Subject: Climbing crawler for dryer and tank inspection

We inspect spray dryers and lined process tanks, and today we put up scaffolding to do it. We want a tracked climbing inspection crawler with a zoom camera and a spark-test brush for our own crews and for sister companies: 40 a year.

It must drive on smooth walls, many of them non-magnetic, upright and overhead, in vessels from 1.2 m diameter. Weld seams stand up to 3 mm. It may leave no marks. We need at least 150 mm/s, and 5 kg of extra equipment on its front, also upside down.

It goes in through a 450 mm round manway and may stand 300 mm high, rope fitting aside. One person lifts it in, so it should weigh 10 kg with the spark tool.

The camera is our 30x zoom block, 90 x 50 x 60 mm. It should pan 120° each way and tilt from 40° down to 70° up. Our DC spark tester (6 kV, barrel 47 mm, about 360 mm long) rides along. The test strip should be at least 300 mm wide, and the brush must lift off the wall.

Our tether is 10 mm thick with a 23 mm plug. It brings 36 V, 200 W continuous, Ethernet and two stop lines; about 1 kg of it hangs on the robot. A stop must end all driven motion and the high voltage, but the robot must stay on the wall, also when power fails. A safety rope catches it after half a metre of fall, with a peak of 2 kN.

Walls may be wet, and the air up to 50 °C.

Aim for 12,000 euros each to build, and no more than 5,000 euros of tooling in all. We assemble and wire ourselves. Around us are the usual subcontractors for casting, welding, sheet metal, machining, gear cutting, rubber and plastics moulding, printing and circuit boards.

---

**What the wall asks**

At the brief's limits, 10 kg of robot, 5 kg of equipment and 1 kg of tether pull with 157 N. That force acts along an upright wall and away from an overhead one. The robot must also keep its hold while it crosses a seam.

Magnets fail on non-magnetic steel. Fan thrust would need about 600 N to press the tracks on the wall. An ideal 200 mm fan takes some 50 kW for that, against 200 W in the tether. So it holds by vacuum. One large chamber would lose everything at the first seam. I use four 90 mm cups in two rows, each with its own pump, filter, non-return valve, sensor and vent that is closed at rest.

**Pulling the hull in on a curved wall**

When it drives along a 1.2 m vessel, the outer tread edges stand 154 mm off centre and the cups 50 mm. The cups must therefore reach 20.2 - 2.1 = 18 mm further out than on a flat wall. They get 25 mm outward, 5 mm inward and 10° of swivel. That does not cover a turn in so small a vessel. On the diagonal the hull stands on two opposite track corners, 225 mm off centre. The wall rises 43.7 mm there and the belt only 8.4, so under a level hull the cups would need 35.3 mm. But on two corners the hull tips, by 43.7 / 225 or 11°, until a third one lands. That lifts the cup 75 mm across the tipping line by another 14.6 mm, so it would need about 50 mm, and more than 10° of swivel.

A cup carried only on a spring would pull the hull with a force that changes over this stroke. Instead, each hollow stem carries a 70 mm piston, and the cup's own vacuum stands over it. At 45 kPa that gives 3,848 mm² x 0.045 = 173 N. Less at most 20 N of spring, 153 N remain at any stroke. The light spring only sends the cup back to the wall after a leak.

A cup holds about 240 N, so 87 N stay on its sliding faces. These are PTFE: a film moulded on the lip, and a pad. At a friction of 0.1 the four drag with 35 N, and no rubber of the cup touches the wall.

**Grip and peel**

Four cups put 612 N on the tracks. The climb asks a grip of (157 + 35) / 612 = 0.31. The finished robot is heavier than its limit, about 11.5 kg, which makes it 0.34. With one row on a seam and the other at 60 kPa it is about 0.5. A 3 mm silicone tread has to give that.

The belts run over sprung acetal skids with two bows each, at x -50 and 32, and the cup rows stand nearly abreast of them. Upside down, the 5 kg at the nose pull with 49 N x 0.217 m = 10.6 N m about the rear bows. With the robot's own weight I estimate 15 N m. Four cups hold 306 N x 89 mm, less 306 N x 3 mm, or 26 N m.

**Two motors in a narrow hull**

Each gearmotor with brake and encoder is 151 mm long, and the hull is 190 mm wide inside. Two in line would push the tracks at least 112 mm further apart, and the robot would need a circle of about 450 mm: the whole manway. So they lie across the hull, one above the other, and an 18/51 spur pair reaches each drive shaft.

- Need: (172 + 35) / 2 N on a 44.6 mm pitch radius is 4.6 N m. Skid friction of 0.2 to 0.3 under 306 N adds 2.7 to 4.1, so a track asks 7.3 to 8.7 N m. Steering adds about 3, which at the upper end only the peak torque covers.
- Supply: 3.95 N m x 51/18, less mesh loss, gives 10.8 N m rated and 13.5 peak.
- Speed: at 233°/s the belt runs 0.647 x 280 = 181 mm/s.

At the pinion's peak of 4.9 N m the tooth force is 4.9 / 0.009 = 544 N. The gearbox allows only 200 N radially, so the pinion runs between it and a 688 bearing in the hull side. Power-off brakes hold the tracks. An eccentric idler axle tensions each belt.

**The hull and its seals**

The sides and end walls are milled from 8 mm 6061 plate, with pockets that leave 2 mm webs. A folded sheet box would be cheaper, but it offers no 6.5 mm deep seat for the drive shaft's bearing. The floor is 2.5 mm laser-cut 5052. Shaft seals, O-rings and a foam gasket under the cover keep water out.

**A handle that catches a fall**

A 2 kN sideways pull at 288 mm height puts about 300 N m on the handle's post. A solid printed post of 31 x 41 mm would see 34 MPa from bending alone, against about 48 MPa strength, with twist still to add. So the rope hangs on metal: a swivel hoist ring, a 7075 arm, and a 12 x 30 mm mast that is one piece with a bridge between the hull sides. Sideways bending gives about 177 MPa at the mast's root. Lengthwise it would see 442 MPa of the 500 MPa yield if it stood alone, so the hollow PA12 grip braces it with a peg and an M4 bolt. The tether passes up through the handle's head, where a taper bush grips it.

**Camera under 300 mm**

The height limit keeps the tilt axis 56 mm above the foot's seat. The price is that the head reaches 58 mm behind this axis and must stop at 78°, short of straight up. With about 0.8 kg at 57 mm, tilting asks 0.45 N m; the servo gives 0.82. The tilt servo's lead enters along the tilt axis, so that it only twists. The camera cable has a plug on the deck and a clamp beside it.

**Brush and spark tester**

A 350 mm copper strip brush hangs on a PA12 fork, which insulates it from the hull. It swivels 10° each way to follow the wall. Fork and brush, about 0.55 kg at 196 mm, ask 1.1 N m, and two servos give 1.64. The tester lies above the right track on a folded rail.

**Forty a year, little tooling**

An injection mould for the 339 x 206 mm cover alone would go far beyond the tooling limit. The cover is milled from HDPE slab, and the handle, fork, hatch and saddles are sintered in PA12. Most round parts are turned and most thin flat ones laser-cut. The one mould is a simple two-part tool for the cup's rubber. Belts, gearmotors, servos, pumps, valves and connectors are bought.

**Power, stop, tubes and leads**

Two relays in series, one for each stop line, cut tracks, servos and high voltage. Pumps, vents and controller have a 12 V converter of their own, so the pumps run on. The spark current returns by earth cores in the tether. The brief names none: does yours have them? If not, it needs a separate earth lead. Tubes are 4 mm. Leads from the cover lie in loops, so it can be unplugged while held above the hull.

**Building and servicing it**

Cups, pistons and pumps go on the floor first, then sides with their drives, end walls, boards and bridge. Each belt is laid round its frame and pulleys on the bench, and all slide on together. Cover, handle, camera, brush and tester follow. Four screws free a side plate, behind which the filters pull out by hand.

**Check against the brief**

- 1.2 m vessels: missed for turning. Driving along the vessel takes 18 of the cups' 25 mm, and driving round it about 13, but a turn through the diagonal needs a vessel of about 2.1 m. The cups must reach more than 50 mm out, not 25, and swivel further than 10°; where the height for longer cylinders comes from has to be worked out. Sealing is to be tested.
- 3 mm seams, no marks, wet grip, hull seals: to be tested.
- Speed: met, 181 mm/s; in the hardest climb the 200 W allow little more than 150.
- 5 kg upside down: missed on seams, for want of reserve. By calculation four cups hold it with the load's centre at the nose plate; each 100 mm further ahead adds 4.9 N m. With three, the leaking cup's mate must go to about 65 kPa, and the margin is thin. With a whole row open the hull may lean 3 to 4° on to its pulleys. If it is the front row, the load asks about 35 N m about the rear pulleys, and the rear row holds only 28 at 45 kPa: it must go to about 53 kPa, or the robot falls. Larger pistons and cups must give both cases a clear reserve; their size has to be worked out, and they need more room between the rows and stronger drives.
- Manway: met. The robot fits a 380 mm circle, and about 420 mm with the brush wires.
- Height: met only as drawn, just under 300 mm at the handle. Tolerances can exceed that gap, so the handle's head must be lowered by their sum.
- Mass: missed, about 11.5 kg against 10. I see no cheap way to save 1.5 kg: can one person lift in 11.5 kg, plus what the changes here add?
- Camera: met, 150° each way, 45° down, 78° up; the cable's loop over the full pan is to be tested.
- Test strip: met on a flat wall, 350 mm, and it lifts 45°; contact over the full width in a 1.2 m vessel is to be tested.
- 200 W: missed at the upper skid friction. At 60% efficiency, still to be tested, the drives take 2 x 8.7 N m x 4.07 rad/s / 0.6 = 118 W, the 12 V loads 52 and the pumps 28: 198 W before controller and converter losses, to which larger cups will add. The controller must slow the climb toward 150 mm/s, where the drives take 98 W.
- Stop: to be tested. The relays cut every drive, but the servos have no brakes, so camera and brush may sink. Staying on the wall without power: missed. Trapped vacuum leaks away, after a time that is to be tested, so a battery on board must then feed the pumps; how long it must last, and so its size, has to be worked out, and it adds weight.
- Rope: missed. The mast holds by calculation, but a lengthwise pull twists each half of the bridge's 12 x 15 mm beam with 174 N m. Unbraced, that is about 370 MPa, over its shear yield: the grip's share has to be worked out, or the beam thickened. The 2 kN peak is also just over the hoist ring's 200 kg rating (1.96 kN) and draws on its safety factor. A ring rated for at least 204 kg must replace it, and may need a thicker anchor arm; the size of its screw and the room for it in the handle's head have to be worked out. The catch is then to be tested.
- 50 °C: to be tested, once the heat of motors, pumps and converters in the closed hull is worked out. The large converter's 8 A is a peak rating; held for good at 50 °C it would overheat. What it must bear there for good is about 4.3 A: 1.2 for camera and lamps, 0.8 for the brakes, 0.5 for the spark tester and 1.8 for the servos at rated torque.
- Cost and tooling: not costed; parts and mould must be priced against 12,000 and 5,000 euros before release. Milled and printed parts, bought drives and a single mould serve them.

The changes named above are not yet in the model that follows. It can't be released for building until the cups' reach and hold, the drives, the power and heat, the pumps' battery, the handle's height, the bridge and the hoist ring are settled.

design.py (build123d, millimetres) builds the pieces and their assembly, and ends with product, the parts list, where each made piece names the folder of its shop programs. Its other words: bodies: what moves as one, the first standing still; joins: how the copies of a body hold; joints: a tree, each at 0 in the pose drawn; stops: copies that meet at the end of a range; couples: gears, screws, belts and cables; rolls: how it runs on the floor; springs: their two ends; cables: drawn only; order: each copy with the way it comes from, and how far; show: about six seconds of the product at work; along: threaded on before the wire is fixed; slings: cloth or cord fast to two bodies; yearly: how many are made in a year; spec: the ratings, loads, sizes and flows of such a product; drives: what moves each axis; tools: tool points with their payload. Part 1 of 5:

FILE: design.py
"""Tracked vacuum crawler with a zoom camera and a spark-test brush. x points aft, y to the right, z away from the wall."""

import math

from build123d import *


# Hull
HULL_FRONT, HULL_REAR, HULL_HALF, HULL_BOTTOM, HULL_TOP = -156, 183, 103, 24, 103
FLOOR_T, WALL, WEB, HULL_CORNER = 2.5, 8, 2, 3
FLOOR_TOP, HULL_INSIDE = HULL_BOTTOM + FLOOR_T, HULL_HALF - WALL
RIM = 4.5  # screws in a wall's edge stand this far from the outside
RIM_Y, SIDE_SUNK = HULL_HALF - RIM, 3.2
END_X = (HULL_FRONT + RIM, HULL_REAR - RIM)
MID_X, END_RIB_Y, CORNER_SCREW_Z = 14, 55, (33, 85)
POCKET_Z, GEAR_RELIEF_Z, POCKET_R = (37, 97), (40, 78), 5.5
BRIDGE_X, BRIDGE_T, BRIDGE_Z, BRIDGE_TOP, BRIDGE_RIB = 53, 12, 107, 125, 14  # the frame that takes the safety rope's pull
BRIDGE_LEG, BRIDGE_SCREW_Z, BRIDGE_SUNK, EARTH_AT = (7, 10, 17), (41, 92), (0, 3), (-24, 116)  # a leg's width at foot, middle and knee
MAST_W, MAST_TOP, MAST_R, MAST_ROOT, MAST_GASKET, MAST_GASKET_SEAT = (30, 24), 282, 2, 8, (18, 36), 1.15
SIDE_POCKETS = [((-136, -97), POCKET_Z), ((-83, -13), POCKET_Z), ((-30, 8), (POCKET_Z[0], 69)), ((19, BRIDGE_X - BRIDGE_RIB / 2), POCKET_Z),
                ((BRIDGE_X + BRIDGE_RIB / 2, 94), POCKET_Z)]
DRIVE_POCKET = {-1: ((106, 171), (76, POCKET_Z[1])), 1: ((106, 126), (POCKET_Z[0], 58))}
FLOOR_SCREW_X = (-141, -70, MID_X, BRIDGE_X, 169)
FLOOR_SCREWS = [(x, s * RIM_Y) for x in FLOOR_SCREW_X for s in (-1, 1)] + [(x, s * END_RIB_Y) for x in END_X for s in (-1, 1)]

# Tracks: T10 belt, 88 teeth, with a central guide and a silicone tread
AXLE_X, AXLE_Z = 150, 55
FRAME_X, FRAME_Z, FRAME_W, FRAME_WALL, FRAME_WINDOW = (-97, 105), (22, 90), 52.5, 6, (120, 36)
BELT_PITCH, BELT_TEETH, BELT_W, BELT_BACK, BELT_LAND, BELT_TOOTH, TREAD_T = 10, 88, 50, 1, 0.93, 2.5, 3  # back and land count from the cords
GUIDE_W, GUIDE_H, GROOVE_W = 6, 2.5, 7  # the guide stands over the teeth, and runs in one line of grooves through pulleys, rail and skids
BELT_MID = HULL_HALF + FRAME_W / 2
PULLEY_TEETH, PULLEY_W, PULLEY_D, PULLEY_RIM, PULLEY_WEB, PULLEY_RIB, DRIVE_HUB_D, IDLER_HUB_D = 28, 49, 87.25, 75, 4, (68, 12), 28, 36
PITCH_R, PULLEY_IN = PULLEY_TEETH * BELT_PITCH / (2 * math.pi), BELT_MID - PULLEY_W / 2
GAP_R, GAP_DEPTH, GAP_FLANK, TIP_R, GROOVE_D = 2.5, 3.6, 25, 0.6, 76
BOW_X, BOW_R, SKID_T, SKID_W = (-50, 32), 45, 3, 18
BOW_Z, SKID_SPREAD = TREAD_T + BELT_BACK + BELT_LAND + BELT_TOOTH + SKID_T / 2 + BOW_R, (SKID_W + GROOVE_W) / 2  # the bows' centres
SKID_FRONT, SKID_SLOPES, SKID_CREST, SKID_KNEE_R, SKID_MID = -97, (28, 15), 15, 25.5, sum(BOW_X) / 2
SKID_SCREW_X, SKID_POST = [SKID_MID + s * 83.5 for s in (-1, 0, 1)], (SKID_MID, 31)
PLATE_IN, PLATE_T, PLATE_R, PLATE_SUNK = HULL_HALF + FRAME_W, 7, 36.5, 2.2
SPACERS, SPACER_D = [(x, z) for x in (-90, 99) for z in (33, 83)], 8
WINDOW_AT, WINDOW_SIZE, WINDOW_R, PANE_AT, PANE_SIZE, PANE_T = (-1, 57), (140, 38), 7, (-1, 56), (150, 64), 2
RAIL_X, RAIL_W, RAIL_T, RAIL_SCREW_X, RAIL_NOSE, RAIL_POCKET = (-113, 90), 48, 6, (-70, 70), 3, (124, 15, 3.5)

# Track drive: 66:1 gearmotor and a spur pair, 187:1 in all
MODULE, PINION_TEETH, WHEEL_TEETH, BACKLASH, WHEEL_W, PINION_W, PINION_HUB, PINION_HUB_D = 1, 18, 51, 0.1, 10, 11, 6, 15
WHEEL_RECESS = (22, 44, 5)  # leaves a hub, a web and a rim
CENTRES = MODULE * (PINION_TEETH + WHEEL_TEETH) / 2
MOTOR_ANGLE = {-1: 195, 1: 135}  # round the drive shaft; the motors lie across the hull, one above the other
MOTOR_AT = {s: (AXLE_X + CENTRES * math.cos(math.radians(a)), AXLE_Z + CENTRES * math.sin(math.radians(a))) for s, a in MOTOR_ANGLE.items()}
MOTOR_D, MOTOR_FACE, GEARBOX_L, CAN_L, BRAKE_L, ENCODER_L, MOTOR_BOSS, MOTOR_PCD, MOTOR_SHAFT, MOTOR_SHAFT_L = 32, 75, 55, 68, 16, 12, 20, 26, 8, 26
MOTOR_SCREWS = [(a * MOTOR_PCD / 8**0.5, b * MOTOR_PCD / 8**0.5) for a in (-1, 1) for b in (-1, 1)]
CAN_D, MOUNT_D, MOUNT_T, MOUNT_SUNK, MOUNT_POST_R, MOUNT_POST_W, MOUNT_POSTS = 30, 36, 4, 1.5, 14.75, 7, (90, 180, 270)
BEARINGS = {"688": (8, 16, 5, 10.6), "6001": (12, 28, 8, 17.1), "6800": (10, 19, 5, 12.9), "6805": (25, 37, 7, 28.8),
            "6902": (15, 28, 7, 19.2)}  # bore, outside, width, inner ring
PINION_BEARING_Y, PINION_BEARING_FIT = HULL_INSIDE + MOUNT_SUNK, 0.01  # the pinion runs between this bearing, in an M7 seat, and the gearbox's own
MAIN_BEARING_Y, WHEEL_Y, PINION_Y, SHAFT_END_Y, COLLAR_Y, HUB_Y, HUB_L, SHAFT_D = 96.5, 83.5, 77.8, 80.5, 114, 116, 36, 15
SEAL_D, SEAL_W, SEAL_CAP_D, SEAL_CAP_T, SEAL_CAP_PCD, SEAL_CAP_SUNK, SEAL_CAP_ANGLES = 26, 7, 44, 10, 36, 4, (60, 180, 300)
MOTOR_KEY, WHEEL_KEY, PULLEY_KEY, MOTOR_KEY_Y, WHEEL_KEY_Y, PULLEY_KEY_Y = (2, 14), (4, 12), (5, 32), 86, 90, 134  # DIN 6885 A: width, length
IDLER_BEARING_Y, HEX_Y, HEX_POCKET, LOW_HEAD = (109, 142), (151.5, 159), 25, 3.5  # the axle's hexagon stands clear of pulley and belt, in a pocket of the side plate
THROW, THROW_ANGLE, THROW_HEX, THROW_BORE = 2, -75, 13, 5.1  # the idler axle is an eccentric: it takes the pulley 1.5 further forward, or 2.5 aft
PLASTIC_FIT, METAL_FIT, SHAFT_FIT = 0.09, 0.02, 0.01  # a bearing is so tight in plastic, so tight in metal (N7) or free on it (f6), and so tight on a shaft (k5)
CIRCLIPS = {8: (7.6, 0.8, 11), 12: (11.5, 1, 16), 15: (14.3, 1, 19.5)}  # DIN 471: groove, thickness, outside

# Suction cups and their holders
CUPS = [(x, y) for x in (-57, 35) for y in (-50, 50)]  # each row stands abreast of the skids' bows, so that its own pull hardly tips the hull
CUP_D, CUP_BACK_D, CUP_HOLE, CUP_T, PAD_Z, CUP_Z, DISC_Z, BALL_Z, BALL_D, SOCKET_T, CUP_PCD = 90, 62, 36, 2, 2.5, 6, 7.7, 15, 14, 4.5, 24
PAD_SUNK, PAD_CHANNEL, SKIN_D, SKIN_T = 0.7, (3.2, 1), 78, 0.5
CUP_TRAVEL, CUP_SWIVEL = (-5, 25), 10  # from a flat wall: back over a weld bead, and out to the wall of a 1.2 m vessel
CYLINDER_BORE, CYLINDER_WALL, CYLINDER_ROOF, CYLINDER_FLANGE, EAR_PCD, EAR_W, PORT_R, PORT_T, DOME_BORE = 70, 1.25, 1.5, 75, 80, 7, 21.5, 4, 25
GUIDE_D, GUIDE_FLANGE, GUIDE_T, GUIDE_TOP, GUIDE_VENT, GUIDE_VENT_PCD, FLOOR_HOLE = 16, 72, 2, 44, 13, 42, 40
PISTON_Z, PISTON_TOP, PISTON_WEB, PISTON_HUB, HAT_D, PISTON_SEAL = 54.5, 61.5, 3, 4, 20, (62, 4)
STEM_D, STEM_END_D, STEM_SHOULDER = 10, 8, GUIDE_TOP + CUP_TRAVEL[1]
STEM_CLIP_Z, STEM_TOP = STEM_SHOULDER + PISTON_HUB, STEM_SHOULDER + PISTON_HUB + 3
SPRING_D, SPRING_WIRE, SPRING_COILS, SPRING_FREE, SPRING_FOOT, SPRING_HEAD = 23.5, 1.4, 7, 64, PISTON_TOP + 1, 86.5
CEILING = SPRING_FOOT - CUP_TRAVEL[0]  # the spring's raised seat stops on it, so that the port stays open

# Vacuum circuits, one for each cup
PUMP_X, PUMP_Y, PUMP_FEET, PUMP_HEAD, PUMP_INLET, PUMP_OUTLET = (-108, 86), 43, 37, 31, 24, 17
BLOCK_AT, BLOCK_SIZE, BLOCK_SCREW, SENSOR_X, PORT_X = (3, 75), (100, 14, 16), 11, 39, 23  # each vent stands opposite its cup's port
FILTER_X, FILTER_Y, FILTER_Z, FILTER_L, FILTER_D = (-44, 47), 140, 45, 46, 14
TUBE_GROMMET_X, LEAD_GROMMET, LEAD_SPREAD = (-75, PUMP_X[1]), (-58, 57), 1.6
GROMMETS = [*[(x, FLOOR_TOP + PUMP_INLET) for x in TUBE_GROMMET_X], LEAD_GROMMET]

# Boards and modules
POST_L, BOARD_T, FEET_T, LUG_T = 70, 1.6, 3.5, 0.8
BOARD_Z = FLOOR_TOP + POST_L
CONTROL_AT, CONTROL_EDGES, CONTROL_HOLES = (-20, 0), ((-42, 42), (-78, 78)), [(-31.5, 0), (10, -74), (10, 74), (36.5, 0)]
DRIVE_AT, DRIVE_EDGES, DRIVE_HOLES = (63, 0), ((-35, 95), (-72, 72)), [(-30, 0), (90, -66), (90, 0), (90, 66)]  # each board also stands on two cups' cylinders
POSTS = [(at[0] + x, at[1] + y) for at, places in ((CONTROL_AT, CONTROL_HOLES), (DRIVE_AT, DRIVE_HOLES)) for x, y in places]
CONTROL_PLUGS = {"drive": (31, 25), "stop": (18, 11), "Ethernet": (31, -13.5), "camera": (31, -32), "pan": (-33, -12), "tool": (-33, -27),
                 **{(use, s, e): (x + 6 * e, 66 * s) for use, x in (("sensor", -26), ("vent", -2), ("pump", 22)) for s in (-1, 1) for e in (-1, 1)}}
DRIVE_PLUGS = {"tether": (-27, -20), "control": (-24.5, 25), "stop": (-27, 62), "probe": (87, 11), "return": (88, -10), "earth": (88, -19),
               **{("motor", s): (76, 64 * s) for s in (-1, 1)}}
BELLY_AT, BELLY_SIZE, SWITCH_AT, SWITCH_SIZE, MODULE_FEET = (-11, 0), (36, 24), (-135, 0), (14, 44), 21

# Cover
DECK, LEDGE, DECK_T, LEDGE_ROOF, COVER_WALL, COVER_R = 139, 127, 4, 121, 9, 4
RIB_T, RIB_X, RIB_Y = 10, (-22, 66), (-53, 21)  # the deck is thicker under the handle and the sockets
BROW_X, BROW_R, BROW_SLOPE, BROW_TOP_R, BROW_FOOT_R, LEDGE_ROUND_END = -34, 104, 55, 6, 4, -102  # the raised round front of the deck
NOTCH_HALF, NOTCH_STEPS, GASKET_T, COVER_Z = 32, [(6, 124), (1.5, 113)], 1.5, HULL_TOP + 1
COVER_SCREWS = [(x, s * RIM_Y, z) for x, z in ((END_X[0], 118), (MID_X, 127), (END_X[1], 127)) for s in (-1, 1)]
STOP_D, STOP_Y, STOP_OFF = 3.4, HULL_HALF - WALL / 2, 10  # pips beside the screws, on which the cover lands
HEEL_BOLT, HEEL_SEAT, HEEL_WASHER, HEEL_PEG_AT, HEEL_PEG = (HULL_REAR - WALL / 2, 0), 172, (4.3, 12, 1), (160, 0), (24, 4)
COVER_STOPS = [(x, s * y) for s in (-1, 1)
               for x, y in [(END_X[0], STOP_Y - STOP_OFF), (END_X[0] + STOP_OFF, STOP_Y), (MID_X - STOP_OFF, STOP_Y), (MID_X + STOP_OFF, STOP_Y),
                            (END_X[1] - STOP_OFF, STOP_Y), (END_X[1], STOP_Y - STOP_OFF), (END_X[1], STOP_OFF)]]
TETHER_AT, TETHER_BOLTS, CAMERA_SOCKET_AT = (17, 0), 9, (44, -34)
CLAMP_AT, CLAMP_SIZE, CLAMP_SCREW, CLAMP_T, CLAMP_GAP, CAMERA_CABLE = (-14, -31), (14, 48), 16, 2.5, 5.6, 6
BACKING_SIZE, BACKING_T, TETHER_HOLE, TETHER_D, TETHER_BUSH, TETHER_BUSH_Z = (32, 36), 2.5, 16.5, 10, (26, 23.5, 22), 266

# Handle: outlines in x and z
HANDLE_HEAD = [(33, DECK, 0), (33, 260, 30), (-26, 268, 8), (-26, 300, 6), (15, 299, 120), (64, 286.5, 8), (64, DECK, 0)]  # x, z, corner radius
HANDLE_GRIP = [(42, 210, 0), (42, 286, 0), (73, 285, 40), (156, 191, 40), (187, 182, 12), (187, DECK, 0), (146, DECK, 0), (142, 152, 20), (62, 249, 4), (62, 210, 0)]
HANDLE_PLAN = [(-30, 17.5, 0), (-3, 17.5, 30), (10, 20.5, 40), (70, 20.5, 0)]  # x and half the width: the head swells round the tether
GRIP_PLAN = [(30, 18, 0), (58, 18, 40), (80, 13, 50), (200, 13, 0)]  # and the grip flares into the post
HEAD_HALF, GRIP_HALF, HEAD_ROUND, GRIP_ROUND, LUG_AT, LUG_SIZE, FLUTE = HANDLE_PLAN[-1][1], GRIP_PLAN[-1][1], 5, 8, (192, 164), (9, 28, 14), ((90, 250), (144, 188))
GRIP_CORE, GRIP_CORE_SIZE, GRIP_DRAIN = ((66, 267), (160, 157)), (24, 14), (152, 153)  # the grip is hollow
EYE_SLOT, EYE_PIN_Z, EYE_DROOP, EYE_BUSH_D, EYE_PIVOT_D, EYE_T, EYE_HINGE, EYE_RING = (-18, -9), 288, 19, 18, 13, (1, 6.5), 24, (11.5, 2.5)
ANCHOR_X, ANCHOR_TOP, ANCHOR_BOTTOM = (EYE_SLOT[1] + 3, BRIDGE_X - BRIDGE_T / 2), (297, 285), (267.5, 258)  # the arm from the eye to the mast
ANCHOR_W, ANCHOR_CHEEK, ANCHOR_SCREW_Z, PRINT_FIT = 30, 4, (265.5, 276), 0.2

# Bus servo, 28.5 x 46.5 x 34, with eight M2 on a 16 circle
SERVO_W, SERVO_NOSE, SERVO_TAIL, SERVO_T, HORN_D, HORN_T, HORN_PCD = 28.5, 11.25, 35.25, 34, 20.5, 2, 16
SERVO_FACE_HOLES = [(x, y) for x in (-11, 11) for y in (8, -24)]
CASE_SCREWS = [(x, y) for x in (-11, 11) for y in (7, -32)]
SERVO_SIDE_HOLES = [(y, z) for y in (-4, -28) for z in (-11, -23)]
SERVO_END_HOLES = [(x, z) for x in (-8, 8) for z in (-11, -23)]

# Camera; the head's sizes count from the lens axis above the tilt axis
PAN_X, FOOT_Z, FOOT_D, FOOT_TOP_D, FOOT_H, FOOT_AFT, FOOT_CHIN, FOOT_SCREW_Y = -120, 135, 64, 51, 17.5, 3.5, 24, 24.5
TILT_Z, LENS_UP, PAN_POSE, TILT_POSE = FOOT_Z + 56, 57, 4, 14
PAN_FACE_Z, PAN_BEARING_Z, TABLE_D, TABLE_T, TABLE_SCREW, PAN_HUB_D = FOOT_Z - 5, FOOT_Z + 6, 44, 2.5, 18, 42.5
TABLE_Z = TILT_Z - SERVO_TAIL - TABLE_T
PAN_RING, PAN_RING_Z, FOOT_RING, FOOT_RING_SEAT = (40, 1.5), PAN_BEARING_Z + 9.5, (35, 1.5), 1.15  # O-rings round the hub and under the foot
PAN_BORE, LEAD_IN_L, LEAD_IN_ANGLE, LEAD_IN_R = PAN_HUB_D + 0.3, 1, 20, 0.3  # the hub's O-ring enters its bore by a lead-in to ISO 3601-2
HEAD_W, HEAD_H, HEAD_R, HEAD_WALL, BEZEL_W = 90, 69, 25, 2.5, 121
BEZEL_X, BODY_X, CAP_X, CAP_END, CAP_ROUND, FIN_X, FACE_T, SPIGOT = -56, -26, 28, 58, 10, -43, 2, 4
BEZEL_OUTLINE = [(28, HEAD_H / 2, 28), (BEZEL_W / 2, 17, 18)]  # a quarter: y, z, corner radius
FIN_SLOTS, FIN_SLOT_W = [(0, 49), (7, 49), (14, 47.5), (21, 43.5), (28, 39)], 3.2  # z, and the y at which the slot begins
LAMP_Y, LAMP_Z, LAMP_D, LAMP_FLOOR, LAMP_BOARD, LAMP_SPREAD = 44.5, 11.6, 20, -45, (20, 43, 1), 4.9
LENS_D, RING_D, RING_SEAT_D, RING_X, WINDOW_D, WINDOW_X, RING_PCD = 43, 62, 59, -59.5, 50, -50, 54.6
TIE_Y, TIE_SEAT, TIE_NOTCH, ZOOM_SIZE, ZOOM_X, ZOOM_SCREW_X, ZOOM_SUNK = 39, 30, 7, (90, 50, 60), -44, 14, 2.7
HATCH_Z, HATCH_SIZE, HATCH_FLOOR, HATCH_SCREW, BODY_SCREW, SPOUT_AT, HATCH_SEAT = -15.5, (36, 21), 35.5, (8, -17), (-18, -6), (-42.7, -32), 41.5
HATCH_INSIDE, HATCH_SLOT_Z, HATCH_SLOT, CABLE_BEND, CABLE_SQUEEZE = 33.5, -16.5, (14, 9), (18, 50), 0.5  # the cable enters in an S of two such bends
HEAD_GASKET, HEAD_GAP, TIE_WASHER, CAP_STEPS, CAP_LUG_Y = 1.5, 1.15, (3.1, 6, 1), [(2.5, 50), (7, 55.5)], 39.5  # the cap's pocket: wall, and floor
VIDEO_SIZE, VIDEO_FEET, VIDEO_SCREW, VIDEO_CHIP, GAP_PAD = 42, 3, 17, (16, 1.9), 1.5
YOKE_T, YOKE_W, YOKE_EYE, HORN_BORE, PAD_SIZE, YOKE_SCREWS = 2, 24, 8.2, 6, (40, 54), [(x, y) for x in (-6, 6) for y in (-9, 9)]
YOKE_HALF, YOKE_TOP, YOKE_BOLTS = SERVO_T / 2 + HORN_T, LENS_UP - HEAD_H / 2 - YOKE_T, (0, 90, 180, 270)

# Nose and brush lift
NOSE_X, NOSE_HALF, NOSE_WALL, NOSE_RIBS, NOSE_SCREWS = -185, 88, 3, (39, 58, 77), [(y, z) for y in (-END_RIB_Y, END_RIB_Y) for z in (44, 90)]
ROOF_X, ROOF_T, ROOF_FLANGE = -216, 3, 25
ROOF_HOLES = [(x, s * y) for y, row in ((10, (-206, -191)), (31, (-206, -191)), (49, (-209, -200, -191)), (97, (-211, -203, -195))) for x in row for s in (-1, 1)]
TOOL_SOCKET, TOOL_SLOT, NOSE_GROMMET, TEST_PORT, SERVO_LEAD_Z = (-76, 88), (12, 24), (-71, 47), (-166, 70), 90
LIFT_X, LIFT_Z, LIFT_FACE, SHROUD_T, SHROUD_Z, CHEEK_Z = -199.25, 61.5, 39.3, 1.5, (50, 99), 73
TIE_MOUNTS, TIE_MOUNT_T, STRAP_W, STRAP_T, LIFT_RANGE = [(-206, -31), (-205, 92)], 2.5, 12, 1, (-10, 45)
ARM_T, ARM_SUNK, ARM_HUB_D, ARM_BEND, ARM_TIP = 5, 2.2, 26, -76, (-166, 6)  # the arm's sizes count from the lift axis
ARM_OUTLINE = [(0, 9, 0), (-66, 0, 1), (-106, 40, 70), (-168, 47, 0), (-168, 28, 0), (-113, 23, 55), (-73, -20, 22), (0, -11, 0)]
ARM_WEB = [(-66, -1), (-62, -16), (-68, -17), (-83, -8), (-74, 5)]
SWIVEL_AT, SWIVEL_LEAN, SWIVEL_RANGE, BOSS_D, BOSS_X = (-391, 0, 103), 13, 10, 24, (8.3, 34)
PIN_D, PIN_FLATS, SWIVEL_COLLAR, COLLAR_WEB, STOP_X, STOP_ANGLE = 8, 12, (36, 17), 8, 12.7, -35
BAR_L, BAR_T, BAR_TOP, CHANNEL_TOP, BAR_BOTTOM, CHANNEL_W = 350, 2, 8, -9.5, -21, 11
CLIP_Y, SPARE_HOLE_Y, CLIP_Z, TERMINAL_AT, LEAD_D, TUFTS = (70, 143), (-112, -152), -3.5, (167, 2.5), 8, 70

# Spark probe and its holder
PROBE_Y, PROBE_Z, PROBE_X, PROBE_D, PROBE_RING, RING_T, PROBE_PCD, PROBE_BUTTON, PROBE_BUTTON_D = 143, 146, -52, 47, 68, 16, 59, (47, 23), 17
BRACKET_T, BRACKET_X, BRACKET_LIP, BRACKET_Z, BRACKET_OUT, SHELF_END = 2, (-104, 126), (-36, 85), 109, 174, (-18, 117)
BRACKET_SCREWS, LIP_SCREW, PROBE_GLAND = [(-20, 123), (105, 123)], (26, 91), (138, 116)
SADDLE_TOE, SADDLE_FOOT_T, SADDLE_BOLT_X, SADDLE_BOLT_Y, SADDLE_HALF, SADDLE_RIB = -100, 3.5, (-92, -28), 18, 31, (5, 8)

# ISO metric fasteners: pitch, clearance hole, hexagon key, cap head, button head and its height
PITCH = {2: 0.4, 2.5: 0.45, 3: 0.5, 4: 0.7, 5: 0.8, 6: 1, 8: 1.25}
CLEAR = {2: 2.4, 2.5: 2.9, 3: 3.4, 4: 4.5, 5: 5.5, 6: 6.6}
KEY = {2: 1.5, 2.5: 2, 3: 2.5, 4: 3, 5: 4, 6: 5}
CAP_HEAD = {2: 3.8, 2.5: 4.5, 3: 5.5, 4: 7, 5: 8.5, 6: 10}
BUTTON_HEAD = {2.5: (4.7, 1.4), 3: (5.7, 1.65), 4: (7.6, 2.2), 5: (9.5, 2.75)}
LOCK_NUT = {4: (7, 3.2, 5)}  # ISO 10511

UP, DOWN, FORE, AFT, LEFT, RIGHT = (0, 0, 1), (0, 0, -1), (-1, 0, 0), (1, 0, 0), (0, -1, 0), (0, 1, 0)
SIDES = (-1, 1)
STANDING = (Align.CENTER, Align.CENTER, Align.MIN)
CUT = Mode.SUBTRACT


# Features that many pieces share


def polar(radius, angle, centre=(0, 0)):
    return centre[0] + radius * math.cos(math.radians(angle)), centre[1] + radius * math.sin(math.radians(angle))


def rods(places, d, length, way=UP, mode=Mode.ADD):
    """Round bosses that start at the places and run along way."""
    with Locations(*[Plane(origin=p, z_dir=way) for p in places]):
        Cylinder(d / 2, length, align=STANDING, mode=mode)


def holes(places, d, depth, way=DOWN):
    rods(places, d, depth, way, CUT)


def tapped(places, m, depth, way=DOWN):
    """Blind threads, with the tap drill three pitches deeper."""
    holes(places, m, depth, way)
    holes(places, m - PITCH[m], depth + 3 * PITCH[m], way)


def counterbored(places, m, depth, sunk, way=DOWN, d=None):
    holes(places, CLEAR[m], depth, way)
    holes(places, d or CAP_HEAD[m] + 0.6, sunk, way)


def countersunk(places, m, depth, way=DOWN, sunk=0):
    """Seats for ISO 10642 heads, flush or so far below the face."""
    holes(places, CLEAR[m], depth, way)
    with Locations(*[Plane(origin=p, z_dir=way) for p in places]):
        Cone(1.12 * m + sunk, m / 2, 0.62 * m + sunk, align=STANDING, mode=CUT)


def block(x, y, z, mode=Mode.ADD):
    """A box between two values on each axis."""
    with Locations(tuple(sum(v) / 2 for v in (x, y, z))):
        Box(*(abs(b - a) for a, b in (x, y, z)), mode=mode)


def panel(x, y, radius, plane=Plane.XY):
    """A rounded rectangle between two values on each axis of the plane."""
    with BuildSketch(plane) as sketch:
        with Locations((sum(x) / 2, sum(y) / 2)):
            RectangleRounded(abs(x[1] - x[0]), abs(y[1] - y[0]), radius)
    return sketch.sketch


def about(centre, size):
    return [(c - s / 2, c + s / 2) for c, s in zip(centre, size)]


def outline(points, plane=Plane.XY):
    """A closed outline; a third value rounds that corner."""
    with BuildSketch(plane) as sketch:
        with BuildLine():
            Polyline(*[p[:2] for p in points], close=True)
        make_face()
        for p in points:
            if len(p) > 2 and p[2]:
                fillet(sketch.vertices().sort_by_distance((p[0], p[1], 0))[0], p[2])
    return sketch.sketch


def turned(points, mode=Mode.ADD, axis=Axis.Z):
    """A body of revolution through (diameter, place along the axis); a third value rounds that corner."""
    if axis == Axis.Z:
        revolve(outline([(p[0] / 2, *p[1:]) for p in points], Plane.XZ), axis, mode=mode)
    else:
        revolve(outline([(p[1], p[0] / 2, *p[2:]) for p in points]), axis, mode=mode)


def bent(points, thickness, plane):
    """The section of a bent strip along a centre line; a third value is that bend's middle radius."""
    corners = [Vector(p[0], p[1]) for p in points]
    normals = [Vector(a.Y - b.Y, b.X - a.X).normalized() for a, b in zip(corners, corners[1:])]
    faces = {1: [], -1: []}
    for p, at, before, after in zip(points, corners, normals[:1] + normals, normals + normals[-1:]):
        mitre, left = (before + after) / (1 + before.dot(after)), math.copysign(1, before.cross(after).Z)
        for s in SIDES:
            q = at + mitre * (s * thickness / 2)
            faces[s].append((q.X, q.Y, p[2] - s * left * thickness / 2 if len(p) > 2 else 0))
    return outline(faces[1] + faces[-1][::-1], plane)


def hexagon(across, z0, z1, mode=Mode.ADD):
    with BuildSketch(Plane.XY.offset(z0)) as sketch:
        RegularPolygon(across / 2, 6, major_radius=False)
    extrude(sketch.sketch, z1 - z0, mode=mode)


def knurl(d, z0, z1, count):
    with BuildSketch(Plane.XY.offset(z0)) as sketch:
        Polygon(*[polar(d / 2 - 0.4 * (k % 2), 180 * k / count) for k in range(2 * count)], align=None)
    extrude(sketch.sketch, z1 - z0)


def gear(teeth):
    """Involute spur teeth, 20 degrees, with a tooth on +x."""
    pitch = MODULE * teeth / 2
    base, root, tip = pitch * math.cos(math.radians(20)), pitch - 1.25 * MODULE, pitch + MODULE
    involute = lambda r: math.tan(a := math.acos(min(base / r, 1))) - a
    half = lambda r: math.degrees((math.pi * MODULE / 2 - BACKLASH) / (2 * pitch) + involute(pitch) - involute(r))
    with BuildSketch() as sketch:
        with BuildLine():
            for k in range(teeth):
                at, step = 360 * k / teeth, 360 / teeth
                rise, fall = ([polar(r, at + s * half(r)) for r in (root, pitch, tip)] for s in SIDES)
                ThreePointArc(*rise)
                Line(rise[2], fall[2])
                ThreePointArc(*fall[::-1])
                Line(fall[0], polar(root, at + step - half(root)))
        make_face()
    return sketch.sketch


# Standard parts


def cap_screw(m, length, high=None):
    with BuildPart() as screw:
        head, high = CAP_HEAD[m], high or m
        turned([(0, -length), (0.76 * m, -length), (m, 0.12 * m - length), (m, 0), (head, 0), (head, 0.9 * high), (0.9 * head, high), (0, high)])
        hexagon(KEY[m], 0.45 * high, high, CUT)
    return screw.part


def button_screw(m, length):
    with BuildPart() as screw:
        head, high = BUTTON_HEAD[m]
        turned([(0, -length), (0.76 * m, -length), (m, 0.12 * m - length), (m, 0), (head, 0), (head, 0.15 * high), (0.88 * head, 0.5 * high), (0.5 * head, high),
                (0, high)])
        hexagon(0.62 * m, 0.3 * high, high, CUT)
    return screw.part


def sunk_screw(m, length):
    with BuildPart() as screw:
        turned([(0, -length), (0.8 * m, -length), (m, 0.1 * m - length), (m, -0.62 * m), (2.24 * m, 0), (0, 0)])
        hexagon(0.64 * m, -0.44 * m, 0, CUT)
    return screw.part


def set_screw(m, length):
    with BuildPart() as screw:
        turned([(0, -length), (0.76 * m, -length), (m, 0.12 * m - length), (m, 0), (0, 0)])
        hexagon(m / 2, -m / 2, 0, CUT)
    return screw.part


def lock_nut(m):
    across, flats, high = LOCK_NUT[m]
    with BuildPart() as nut:
        hexagon(across, 0, flats)
        turned([(0, flats), (across - 0.4, flats), (across - 1.4, high), (0, high)])
        holes([(0, 0, high)], m, high)
    return nut.part


def make_thin_nut():
    with BuildPart() as nut:  # ISO 4035 M4
        hexagon(7, 0, 2.2)
        holes([(0, 0, 2.2)], 4, 2.2)
    return nut.part


def ring(bore, outside, height):
    with BuildPart() as part:
        turned([(bore, 0), (outside, 0), (outside, height), (bore, height)])
    return part.part


def inner_ring(size):
    bore, _, width, shoulder = BEARINGS[size]
    with BuildPart() as part:
        turned([(bore + 0.6, 0), (shoulder, 0), (shoulder, width), (bore + 0.6, width), (bore, width - 0.3), (bore, 0.3)])
    return part.part


def outer_ring(size):
    _, outside, width, shoulder = BEARINGS[size]
    with BuildPart() as part:
        turned([(shoulder + 0.2, 0), (outside - 0.6, 0), (outside, 0.3), (outside, width - 0.3), (outside - 0.6, width), (shoulder + 0.2, width)])
    return part.part


def circlip(shaft):
    groove, thickness, outside = CIRCLIPS[shaft]
    with BuildPart() as clip:
        turned([(groove, 0), (outside, 0), (outside, thickness), (groove, thickness)])
        block((0, outside), (-0.6, 0.6), (0, thickness), CUT)
    return clip.part


def parallel_key(width, length):
    with BuildPart() as key:
        with BuildSketch():
            SlotOverall(length, width)
        extrude(amount=width)
        chamfer(key.edges().group_by(Axis.Z)[0] + key.edges().group_by(Axis.Z)[-1], 0.2)
    return key.part


def insert(m, length):
    with BuildPart() as bush:
        turned([(m, -length), (m + 1, -length), (m + 1, 0), (m, 0)])
    return bush.part


def make_gland():
    with BuildPart() as gland:
        turned([(0, -8), (12, -8), (12, 5.5), (16.8, 5.5), (16.8, 16), (15.9, 17.1), (12, 22), (0, 22)])
        hexagon(15, 0, 3.5)
        holes([(0, 0, 22)], 6.5, 30)
    return gland.part


def o_ring(bore, cord):
    with BuildPart() as seal:
        Torus((bore + cord) / 2, cord / 2)
    return seal.part


# Hull. Upright plates lie in x and y, with z through them from the inner face outward.


def mount_screws(side):
    return [polar(MOUNT_POST_R, MOTOR_ANGLE[side] + 180 + a, MOTOR_AT[side]) for a in MOUNT_POSTS]


def seal_cap_screws(side):
    return [polar(SEAL_CAP_PCD / 2, MOTOR_ANGLE[side] + a, (AXLE_X, AXLE_Z)) for a in SEAL_CAP_ANGLES]


IDLER_PIVOT = polar(THROW, THROW_ANGLE, (-AXLE_X, AXLE_Z))
SIDE_THREADS = SPACERS + [SKID_POST, IDLER_PIVOT]


def hull_side(side):
    outer = lambda places: [(x, y, WALL) for x, y in places]
    with BuildPart() as plate:
        block((HULL_FRONT, HULL_REAR), (FLOOR_TOP, HULL_TOP), (0, WALL))
        fillet(plate.edges().filter_by(Axis.Y).group_by(Axis.Z)[-1], HULL_CORNER)
        for x, z in SIDE_POCKETS + [DRIVE_POCKET[side]]:
            extrude(panel(x, z, POCKET_R), WALL - WEB, mode=CUT)
        holes(outer([(AXLE_X, AXLE_Z)]), 24, WALL)
        holes(outer([(AXLE_X, AXLE_Z)]), BEARINGS["6001"][1] - METAL_FIT, HULL_HALF - MAIN_BEARING_Y)  # 6001 bearing
        holes([(*MOTOR_AT[side], 0)], MOUNT_D + 0.3, MOUNT_SUNK, UP)  # the motor mount floats until it is screwed tight: the bearing centres it
        holes([(*MOTOR_AT[side], 0)], BEARINGS["688"][1] - PINION_BEARING_FIT, MOUNT_SUNK + BEARINGS["688"][2], UP)  # 688 bearing
        holes([(*MOTOR_AT[side], 0)], 13, MOUNT_SUNK + BEARINGS["688"][2] + 0.3, UP)  # frees its inner ring
        counterbored(outer(mount_screws(side)), 3, WALL, SIDE_SUNK)
        counterbored(outer((x, z) for x in END_X for z in CORNER_SCREW_Z), 3, WALL, SIDE_SUNK)
        holes(outer(seal_cap_screws(side) + [(BLOCK_AT[0] + s * BLOCK_SCREW, BLOCK_AT[1]) for s in SIDES]), 3, WALL)
        holes(outer(SIDE_THREADS), 5, WALL)
        holes(outer((BRIDGE_X, z) for z in BRIDGE_SCREW_Z), CLEAR[5], WALL)
        holes(outer([(BRIDGE_X, BRIDGE_SCREW_Z[1])]), 10, BRIDGE_SUNK[1])  # this head lies behind the track frame
        holes(outer(GROMMETS + [(BLOCK_AT[0] + s * PORT_X, BLOCK_AT[1]) for s in SIDES]), 12, WALL)
        tapped([(x, HULL_TOP, WALL - RIM) for x in (*END_X, MID_X)], 3, 8, LEFT)
        tapped([(x, FLOOR_TOP, WALL - RIM) for x in FLOOR_SCREW_X], 3, 7, RIGHT)
        if side > 0:
            mirror(about=Plane.XY, mode=Mode.REPLACE)
    return plate.part


def make_left_hull_side():
    return hull_side(-1)


def make_right_hull_side():
    return hull_side(1)


def end_wall(*pockets):
    with BuildPart() as plate:
        block((-HULL_INSIDE, HULL_INSIDE), (FLOOR_TOP, HULL_TOP), (0, WALL))
        for y in pockets:
            extrude(panel(y, POCKET_Z, POCKET_R), WALL - WEB, mode=CUT)
        for s in SIDES:  # room for the spur wheels
            extrude(panel((s * (END_RIB_Y + 7), s * HULL_HALF), GEAR_RELIEF_Z, POCKET_R), WALL - WEB, mode=CUT)
            tapped([(s * HULL_INSIDE, z, WALL - RIM) for z in CORNER_SCREW_Z], 3, 7, (-s, 0, 0))
        tapped([(s * END_RIB_Y, FLOOR_TOP, WALL - RIM) for s in SIDES], 3, 7, RIGHT)
    return plate.part


def make_rear_wall():
    with BuildPart() as plate:
        add(end_wall(*[(s * a, s * b) for a, b in ((4, END_RIB_Y - 4), (END_RIB_Y + 4, HULL_INSIDE - 12)) for s in SIDES]))
        tapped([(HEEL_BOLT[1], HULL_TOP, WALL / 2)], 4, 12, LEFT)  # takes the handle's heel
    return plate.part


def make_front_wall():
    with BuildPart() as plate:
        add(end_wall((7 - END_RIB_Y, END_RIB_Y - 7)))
        holes([(y, z, WALL) for y, z in NOSE_SCREWS], CLEAR[4], WALL)  # the payload face
        holes([(-TOOL_SOCKET[0], TOOL_SOCKET[1], WALL)], 8, WALL)  # M8 tool socket
    return plate.part


def mast_half(grow=0):
    """One edge of the mast from the top down, as (y, z, corner radius)."""
    root, top = (w / 2 + grow for w in MAST_W)
    return [(top, MAST_TOP + grow, 3), (top, ANCHOR_BOTTOM[1] - 6, 100), (root, DECK + 6, 100)]


def mirrored(half):
    return half + [(-y, *rest) for y, *rest in half[::-1]]


def mast_section(grow, z):
    return panel(*about((BRIDGE_X, 0), (BRIDGE_T + 2 * grow, MAST_W[0] + 2 * grow)), MAST_R + grow, Plane.XY.offset(z))


def make_handle_bridge():
    foot, (thin, middle, thick) = BRIDGE_SCREW_Z[0] - 6, (HULL_INSIDE - w for w in BRIDGE_LEG)
    beam = [(MAST_W[0] / 2, BRIDGE_TOP + 0.5, MAST_ROOT), (HULL_INSIDE - 4.5, BRIDGE_TOP - 4, 12), (HULL_INSIDE, BRIDGE_SCREW_Z[1] + 5, 10)]
    leg = [(HULL_INSIDE, foot, 2.5), (thin, foot, 2.5), (middle, CEILING + 3, 20), (thick, BRIDGE_Z, 8)]
    with BuildPart() as bridge:  # its mast stands inside the handle's post, and its legs lead the rope's pull into the hull's sides
        extrude(outline(mirrored(mast_half() + beam + leg), Plane.YZ), BRIDGE_T / 2, both=True)
        fillet(bridge.edges().group_by(Axis.X)[0] + bridge.edges().group_by(Axis.X)[-1], MAST_R)
        holes([(BRIDGE_T / 2, 0, z) for z in ANCHOR_SCREW_Z], CLEAR[6], BRIDGE_T, FORE)
        holes([(BRIDGE_T / 2, *EARTH_AT)], 3, BRIDGE_T, FORE)
        for s in SIDES:
            holes([(0, s * HULL_INSIDE, z) for z in BRIDGE_SCREW_Z], 5, BRIDGE_LEG[2], (0, -s, 0))
    return bridge.part


EARS = [polar(EAR_PCD / 2, a) for a in (0, 120, 240)]
CYLINDER_SCREWS = [(x - math.copysign(1, x) * u, y + v) for x, y in CUPS for u, v in EARS]
PUMP_SCREWS = [(x, side * PUMP_Y + s * PUMP_FEET) for side in SIDES for x in PUMP_X for s in SIDES]
PUMP_OUTLETS = [(x, s * (PUMP_Y + PUMP_OUTLET)) for s in SIDES for x in PUMP_X]
MODULE_SCREWS = [(x, y + s * MODULE_FEET) for x, y in (BELLY_AT, SWITCH_AT) for s in SIDES]


def make_floor():
    with BuildPart() as plate:
        extrude(panel((HULL_FRONT, HULL_REAR), (-HULL_HALF, HULL_HALF), HULL_CORNER), FLOOR_T)
        holes(FLOOR_SCREWS + POSTS, CLEAR[3], FLOOR_T, UP)
        holes(CUPS, FLOOR_HOLE, FLOOR_T, UP)
        holes([BELLY_AT], 14.4, FLOOR_T, UP)
        holes(PUMP_OUTLETS, 5.5, FLOOR_T, UP)
        holes(CYLINDER_SCREWS + PUMP_SCREWS + MODULE_SCREWS, 2.5, FLOOR_T, UP)
    return plate.part


# Track drive. Round pieces lie along z, which points outward.


def make_gearbox():
    with BuildPart() as case:
        turned([(0, -GEARBOX_L), (MOTOR_D, -GEARBOX_L), (MOTOR_D, -0.4), (MOTOR_D - 0.8, 0), (MOTOR_BOSS, 0), (MOTOR_BOSS, 2.5), (0, 2.5)])
        holes([(0, 0, 2.5)], MOTOR_SHAFT + 0.2, 9.6)
        holes(MOTOR_SCREWS, 3, 7)
    return case.part


def make_motor():
    with BuildPart() as motor:
        turned([(0, 0), (CAN_D, 0), (CAN_D, -CAN_L, 1), (0, -CAN_L)])
    return motor.part


def make_brake():
    with BuildPart() as brake:
        turned([(0, 0), (MOTOR_D, 0), (MOTOR_D, -BRAKE_L + 3), (CAN_D, -BRAKE_L + 3), (CAN_D, -BRAKE_L), (0, -BRAKE_L)])
    return brake.part


def make_encoder():
    with BuildPart() as cap:  # one cable for motor, brake and encoder leaves its side
        turned([(0, 0), (CAN_D, 0), (CAN_D, -ENCODER_L, 2), (0, -ENCODER_L)])
    return cap.part


def make_motor_shaft():
    with BuildPart() as shaft:
        turned([(0, -7), (MOTOR_SHAFT, -7), (MOTOR_SHAFT, MOTOR_SHAFT_L - 0.4), (MOTOR_SHAFT - 0.8, MOTOR_SHAFT_L), (0, MOTOR_SHAFT_L)])
        with Locations(Plane((MOTOR_SHAFT / 2 - 1.2, 0, MOTOR_KEY_Y - MOTOR_FACE), x_dir=UP, z_dir=AFT)):
            add(parallel_key(*MOTOR_KEY))  # comes with the gearbox
    return shaft.part


def make_motor_mount():
    height = HULL_INSIDE + MOUNT_SUNK - MOTOR_FACE
    with BuildPart() as mount:  # open toward +x, where the spur wheel runs
        Cylinder(MOUNT_D / 2, MOUNT_T, align=STANDING)
        with PolarLocations(MOUNT_POST_R + 1, len(MOUNT_POSTS), MOUNT_POSTS[0], 270):
            Box(8, MOUNT_POST_W, height, align=STANDING)
        Cylinder(MOUNT_D / 2, height, align=STANDING, mode=Mode.INTERSECT)
        holes([(0, 0, 0)], MOTOR_BOSS + 0.1, height, UP)
        holes(MOTOR_SCREWS, CLEAR[3], MOUNT_T, UP)
        tapped([(*polar(MOUNT_POST_R, a), height) for a in MOUNT_POSTS], 3, 8)
    return mount.part


PINION = [(MOTOR_SHAFT + 0.8, 0), (PINION_HUB_D - 0.6, 0), (PINION_HUB_D, 0.3), (PINION_HUB_D, PINION_HUB), (MODULE * (PINION_TEETH + 2), PINION_HUB),
          (MODULE * (PINION_TEETH + 2), PINION_HUB + PINION_W),
          (MOTOR_SHAFT + 0.02, PINION_HUB + PINION_W), (MOTOR_SHAFT + 0.02, 0.4)]
WHEEL_L = MAIN_BEARING_Y - WHEEL_Y
WHEEL = [(12.8, 0), (MODULE * (WHEEL_TEETH + 2), 0), (MODULE * (WHEEL_TEETH + 2), WHEEL_W), (16.8, WHEEL_W), (16.8, WHEEL_L), (12.8, WHEEL_L), (12.02, WHEEL_L - 0.4),
         (12.02, 0.4)]
PINION_KEYWAY, WHEEL_KEYWAY, PULLEY_KEYWAY = 5, 7.8, 9.8  # from the axis


def make_pinion():
    with BuildPart() as pinion:
        extrude(gear(PINION_TEETH).moved(Pos(0, 0, PINION_HUB)), PINION_W)
        turned([(0, 0), *PINION[1:4], (0, PINION_HUB)])
        turned([(0, 0), PINION[0], PINION[-1], PINION[-2], (0, PINION_HUB + PINION_W)], CUT)
        block((0, PINION_KEYWAY), (-MOTOR_KEY[0] / 2, MOTOR_KEY[0] / 2), (0, PINION_HUB + PINION_W), CUT)
        holes([(0, 0, PINION_HUB / 2)], 3, 9, FORE)  # the set screw, opposite the key, only holds it endwise
    return pinion.part

def make_spur_wheel():
    with BuildPart() as wheel:
        extrude(gear(WHEEL_TEETH), WHEEL_W)
        Cylinder(WHEEL[4][0] / 2, WHEEL_L, align=STANDING)
        turned([(0, 0), WHEEL[0], *WHEEL[:4:-1], (0, WHEEL_L)], CUT)
        block((0, WHEEL_KEYWAY), (-WHEEL_KEY[0] / 2, WHEEL_KEY[0] / 2), (0, WHEEL_L), CUT)
        holes([polar(15.5, a) for a in range(30, 360, 60)], 12, WHEEL_W, UP)
        add(ring(*WHEEL_RECESS), mode=CUT)
    return wheel.part


def clip_groove(shaft, at, d=None):
    """The corners of a DIN 471 groove that begins at the given place."""
    groove, width, d = CIRCLIPS[shaft][0], CIRCLIPS[shaft][1] + 0.1, d or shaft
    return [(d, at), (groove, at), (groove, at + width), (d, at + width)]


SHAFT_SHOULDER, SHAFT_TIP = MAIN_BEARING_Y + BEARINGS["6001"][2], PLATE_IN + BEARINGS["6800"][2]
DRIVE_SHAFT = [(d, y - SHAFT_END_Y) for d, y in [
    (0, SHAFT_END_Y), (11, SHAFT_END_Y), (12, SHAFT_END_Y + 0.5), *clip_groove(12, WHEEL_Y - 1.1), (12, MAIN_BEARING_Y), (12 + SHAFT_FIT, MAIN_BEARING_Y + 0.3),
    (12 + SHAFT_FIT, SHAFT_SHOULDER), (14, SHAFT_SHOULDER), (SHAFT_D, SHAFT_SHOULDER + 1.2),
    (SHAFT_D, COLLAR_Y), (19, COLLAR_Y), (19, HUB_Y), (SHAFT_D, HUB_Y), *clip_groove(SHAFT_D, HUB_Y + HUB_L), (SHAFT_D, PLATE_IN - 1.2), (12.4, PLATE_IN),
    (10 - METAL_FIT, PLATE_IN), (10 - METAL_FIT, SHAFT_TIP - 0.5), (9, SHAFT_TIP), (0, SHAFT_TIP)]]
KEY_SEATS = [(WHEEL_KEY, WHEEL_KEY_Y - SHAFT_END_Y, 3.5), (PULLEY_KEY, PULLEY_KEY_Y - SHAFT_END_Y, 4.5)]  # key, middle, floor


def make_drive_shaft():
    with BuildPart() as shaft:
        turned(DRIVE_SHAFT)
        for (width, length), middle, floor in KEY_SEATS:
            with BuildSketch(Plane.YZ.offset(floor)):
                with Locations((0, middle)):
                    SlotOverall(length, width, rotation=90)
            extrude(amount=width, mode=CUT)
    return shaft.part


SEAL_CAP = [(28.05, 0), (SEAL_CAP_D, 0), (SEAL_CAP_D, SEAL_CAP_T - 0.5), (SEAL_CAP_D - 1, SEAL_CAP_T), (SEAL_D + 0.6, SEAL_CAP_T), (SEAL_D, SEAL_CAP_T - 0.8),
            (SEAL_D, SEAL_CAP_T - SEAL_W - 0.3),
            (23, SEAL_CAP_T - SEAL_W - 0.3), (23, SHAFT_SHOULDER - HULL_HALF), (28.05, SHAFT_SHOULDER - HULL_HALF)]


def make_seal_cap():
    with BuildPart() as cap:
        turned(SEAL_CAP)
        counterbored([(*polar(SEAL_CAP_PCD / 2, a), SEAL_CAP_T) for a in SEAL_CAP_ANGLES], 3, SEAL_CAP_T, SEAL_CAP_SUNK)
    return cap.part


def make_shaft_seal():
    with BuildPart() as seal:  # DIN 3760 A 15 x 26 x 7
        turned([(18, 0), (SEAL_D - 0.8, 0), (SEAL_D, 0.7), (SEAL_D, SEAL_W), (23, SEAL_W), (23, 2), (19.5, 2), (19.5, 6.6), (18, 6.6), (SHAFT_D, 5), (18, 2)])
    return seal.part


IDLER_SEAT = [y - HULL_HALF for y in IDLER_BEARING_Y]
JOURNAL_D, HEX_Z, AXLE_L = BEARINGS["6902"][0] - METAL_FIT, *(y - HULL_HALF for y in HEX_Y)
IDLER_AXLE = [(0, 0), (19, 0), (19, IDLER_SEAT[0] - 0.5), (18, IDLER_SEAT[0]), (JOURNAL_D, IDLER_SEAT[0]), *clip_groove(15, IDLER_SEAT[1] + BEARINGS["6902"][2], JOURNAL_D),
              (JOURNAL_D, AXLE_L - 0.3), (JOURNAL_D - 0.6, AXLE_L), (0, AXLE_L)]
SPACER = [(0, -7), (3.8, -7), (5, -6.4), (5, -2), (3.8, -2), (3.8, 0), (SPACER_D - 0.1, 0), (SPACER_D - 0.1, FRAME_W - 0.4), (SPACER_D - 0.9, FRAME_W), (0, FRAME_W)]


def make_idler_axle():
    with BuildPart() as axle:
        turned(IDLER_AXLE)
        with BuildPart(mode=CUT):  # a 13 spanner turns and holds it, while a key tightens the screw, whose head lies within the flats
            rods([(0, 0, HEX_Z)], JOURNAL_D + 2, AXLE_L - HEX_Z)
            hexagon(THROW_HEX, HEX_Z, AXLE_L, CUT)
        holes([(THROW, 0, AXLE_L)], THROW_BORE, AXLE_L)  # one screw from outside clamps it to the hull
    return axle.part


def make_spacer():
    with BuildPart() as spacer:
        turned(SPACER)
        tapped([(0, 0, FRAME_W)], 4, 10)
        for s in SIDES:  # 7 spanner
            block((s * 3.5, s * 5), (-4, 4), (FRAME_W - 6, FRAME_W), CUT)
    return spacer.part


PULLEY_RIM_PROFILE = [(PULLEY_D, 0), (PULLEY_D, (PULLEY_W - GROOVE_W) / 2), (GROOVE_D, (PULLEY_W - GROOVE_W) / 2), (GROOVE_D, (PULLEY_W + GROOVE_W) / 2),
                      (PULLEY_D, (PULLEY_W + GROOVE_W) / 2), (PULLEY_D, PULLEY_W)]
HUB_Z = (HUB_Y - PULLEY_IN, HUB_Y + HUB_L - PULLEY_IN)
DRIVE_BORE = [(PULLEY_RIM, PULLEY_W), (PULLEY_RIM, HUB_Z[1]), (SHAFT_D + 1, HUB_Z[1]), (SHAFT_D + 0.03, HUB_Z[1] - 0.5), (SHAFT_D + 0.03, HUB_Z[0] + 0.5),
              (SHAFT_D + 1, HUB_Z[0]), (PULLEY_RIM, HUB_Z[0]), (PULLEY_RIM, 0)]
IDLER_STOPS = (IDLER_BEARING_Y[0] + BEARINGS["6902"][2] - PULLEY_IN, IDLER_BEARING_Y[1] - PULLEY_IN)
IDLER_SEAT_D, SHOULDER_D = BEARINGS["6902"][1] - PLASTIC_FIT, 25
IDLER_BORE = [(29, PULLEY_W), (IDLER_SEAT_D, PULLEY_W - 0.5), (IDLER_SEAT_D, IDLER_STOPS[1]), (SHOULDER_D, IDLER_STOPS[1]), (SHOULDER_D, IDLER_STOPS[0]),
              (IDLER_SEAT_D, IDLER_STOPS[0]), (IDLER_SEAT_D, 0.5), (29, 0)]


def tooth_gap():
    """One gap of a T10 pulley, on +x, with a round floor"""
    centre, flank = (PULLEY_D / 2 - GAP_DEPTH + GAP_R, 0), 90 + GAP_FLANK
    with BuildSketch() as sketch:
        with BuildLine():
            feet = [polar(GAP_R, s * flank, centre) for s in SIDES]
            ThreePointArc(feet[0], polar(GAP_R, 180, centre), feet[1])
            Polyline(feet[1], polar(4, GAP_FLANK, feet[1]), polar(4, -GAP_FLANK, feet[0]), feet[0])
        make_face()
    return sketch.sketch


def pulley(bore, hub):
    gap = tooth_gap()
    with BuildPart() as wheel:  # T10 x 28, DIN 7721
        with BuildSketch() as teeth:
            Circle(PULLEY_D / 2)
            with PolarLocations(0, PULLEY_TEETH):
                add(gap, mode=CUT)
            fillet([v for v in teeth.vertices() if math.hypot(v.X, v.Y) > PULLEY_D / 2 - 0.01], TIP_R)
        extrude(amount=PULLEY_W)
        turned([(d + 2 * (d == PULLEY_D), z) for d, z in PULLEY_RIM_PROFILE] + bore, Mode.INTERSECT)
        for d, left in ((PULLEY_RIM, PULLEY_RIB[1]), (PULLEY_RIB[0], PULLEY_WEB)):  # a rib stays under the guide's groove
            for z in (0, (PULLEY_W + left) / 2):
                with BuildSketch(Plane.XY.offset(z)):
                    Circle(d / 2)
                    Circle(hub / 2, mode=CUT)
                extrude(amount=(PULLEY_W - left) / 2, mode=CUT)
        holes([polar((PULLEY_RIB[0] + hub) / 4, a) for a in range(30, 360, 60)], 13, PULLEY_W, UP)
    return wheel.part


def make_drive_pulley():
    with BuildPart() as wheel:
        add(pulley(DRIVE_BORE, DRIVE_HUB_D))
        block((0, PULLEY_KEYWAY), (-PULLEY_KEY[0] / 2, PULLEY_KEY[0] / 2), (0, PULLEY_W), CUT)
    return wheel.part


def make_idler_pulley():
    return pulley(IDLER_BORE, IDLER_HUB_D)


def belt_arcs():
    """Centre, pitch radius, first and last angle of each bend of the belt, clockwise from the top of the drive pulley."""
    radius = BOW_Z - TREAD_T - BELT_BACK
    wheels = [((AXLE_X, AXLE_Z), PITCH_R), *[((x, BOW_Z), radius) for x in BOW_X[::-1]], ((-AXLE_X, AXLE_Z), PITCH_R)]
    leaves = [math.degrees(math.atan2(b[1] - a[1], b[0] - a[0]) + math.acos((ra - rb) / math.dist(a, b))) % 360 - 360 for (a, ra), (b, rb) in zip(wheels, wheels[1:])]
    return [(*wheel, first, last) for wheel, first, last in zip(wheels, [90] + leaves, leaves + [-270])]


def belt_point(s, h):
    """The point that lies s along the pitch line and h outside it."""
    arcs = belt_arcs()
    for (centre, radius, first, last), (onward, next_radius, _, _) in zip(arcs * 2, (arcs[1:] + arcs[:1]) * 2):
        wrap, run = radius * math.radians(first - last), math.dist(polar(radius, last, centre), polar(next_radius, last, onward))
        if s < wrap:
            return polar(radius + h, first - math.degrees(s / radius), centre)
        if s < wrap + run:
            return polar(s - wrap, last - 90, polar(radius + h, last, centre))
        s -= wrap + run


def belt_loop(h):
    """All that lies within h outside the pitch line."""
    arcs = [[polar(radius + h, a, centre) for a in (first, (first + last) / 2, last)] for centre, radius, first, last in belt_arcs()]
    with BuildSketch() as sketch:
        with BuildLine():
            for arc, onward in zip(arcs, arcs[1:] + arcs[:1]):
                ThreePointArc(*arc)
                Line(arc[2], onward[0])
        make_face()
    return sketch.sketch


def make_belt():
    pitch = belt_loop(0).wire().length / BELT_TEETH
    tooth = [(-2.65, -BELT_LAND), (-1.74, -BELT_LAND - BELT_TOOTH), (1.74, -BELT_LAND - BELT_TOOTH), (2.65, -BELT_LAND)]
    with BuildPart() as belt:
        extrude(belt_loop(BELT_BACK), BELT_W / 2, both=True)
        extrude(outline([belt_point((k + 1) * pitch + u, h) for k in range(BELT_TEETH) for u, h in tooth]), BELT_W / 2, both=True, mode=CUT)
        extrude(belt_loop(0) - belt_loop(-BELT_LAND - BELT_TOOTH - GUIDE_H), GUIDE_W / 2, both=True)  # the guide is notched at each tooth
    return belt.part


def make_tread():
    with BuildPart() as tread:
        extrude(belt_loop(BELT_BACK + TREAD_T) - belt_loop(BELT_BACK), BELT_W / 2, both=True)
    return tread.part


SKID_Z, SKID_RISE = FRAME_Z[0] - SKID_T / 2, [math.tan(math.radians(a)) for a in SKID_SLOPES]
BOW_CORNER = polar(BOW_R / math.cos(math.radians(sum(SKID_SLOPES) / 2)), 270 - (SKID_SLOPES[0] - SKID_SLOPES[1]) / 2, (BOW_X[0], BOW_Z))
CREST_Z = BOW_CORNER[1] + (SKID_MID - SKID_CREST / 2 - BOW_CORNER[0]) * SKID_RISE[1]
SKID_HALF = [(SKID_FRONT, SKID_Z), (BOW_CORNER[0] - (SKID_Z - BOW_CORNER[1]) / SKID_RISE[0], SKID_Z, SKID_KNEE_R), (*BOW_CORNER, BOW_R),
             (SKID_MID - SKID_CREST / 2, CREST_Z, SKID_KNEE_R)]
SKID = SKID_HALF + [(2 * SKID_MID - x, *rest) for x, *rest in SKID_HALF[::-1]]
SKID_SEATS = [(x, z + SKID_T / 2) for x, z in zip(SKID_SCREW_X, (SKID_Z, CREST_Z, SKID_Z))]


def make_leaf_skid():
    with BuildPart() as skid:  # two arches, each screwed down at both its ends, so that they can't see-saw: they press the belt on the wall, 80 N each
        extrude(bent(SKID, SKID_T, Plane.XZ), SKID_W / 2, both=True)
        holes([(x, 0, z) for x, z in SKID_SEATS], 3.2, SKID_T)
    return skid.part
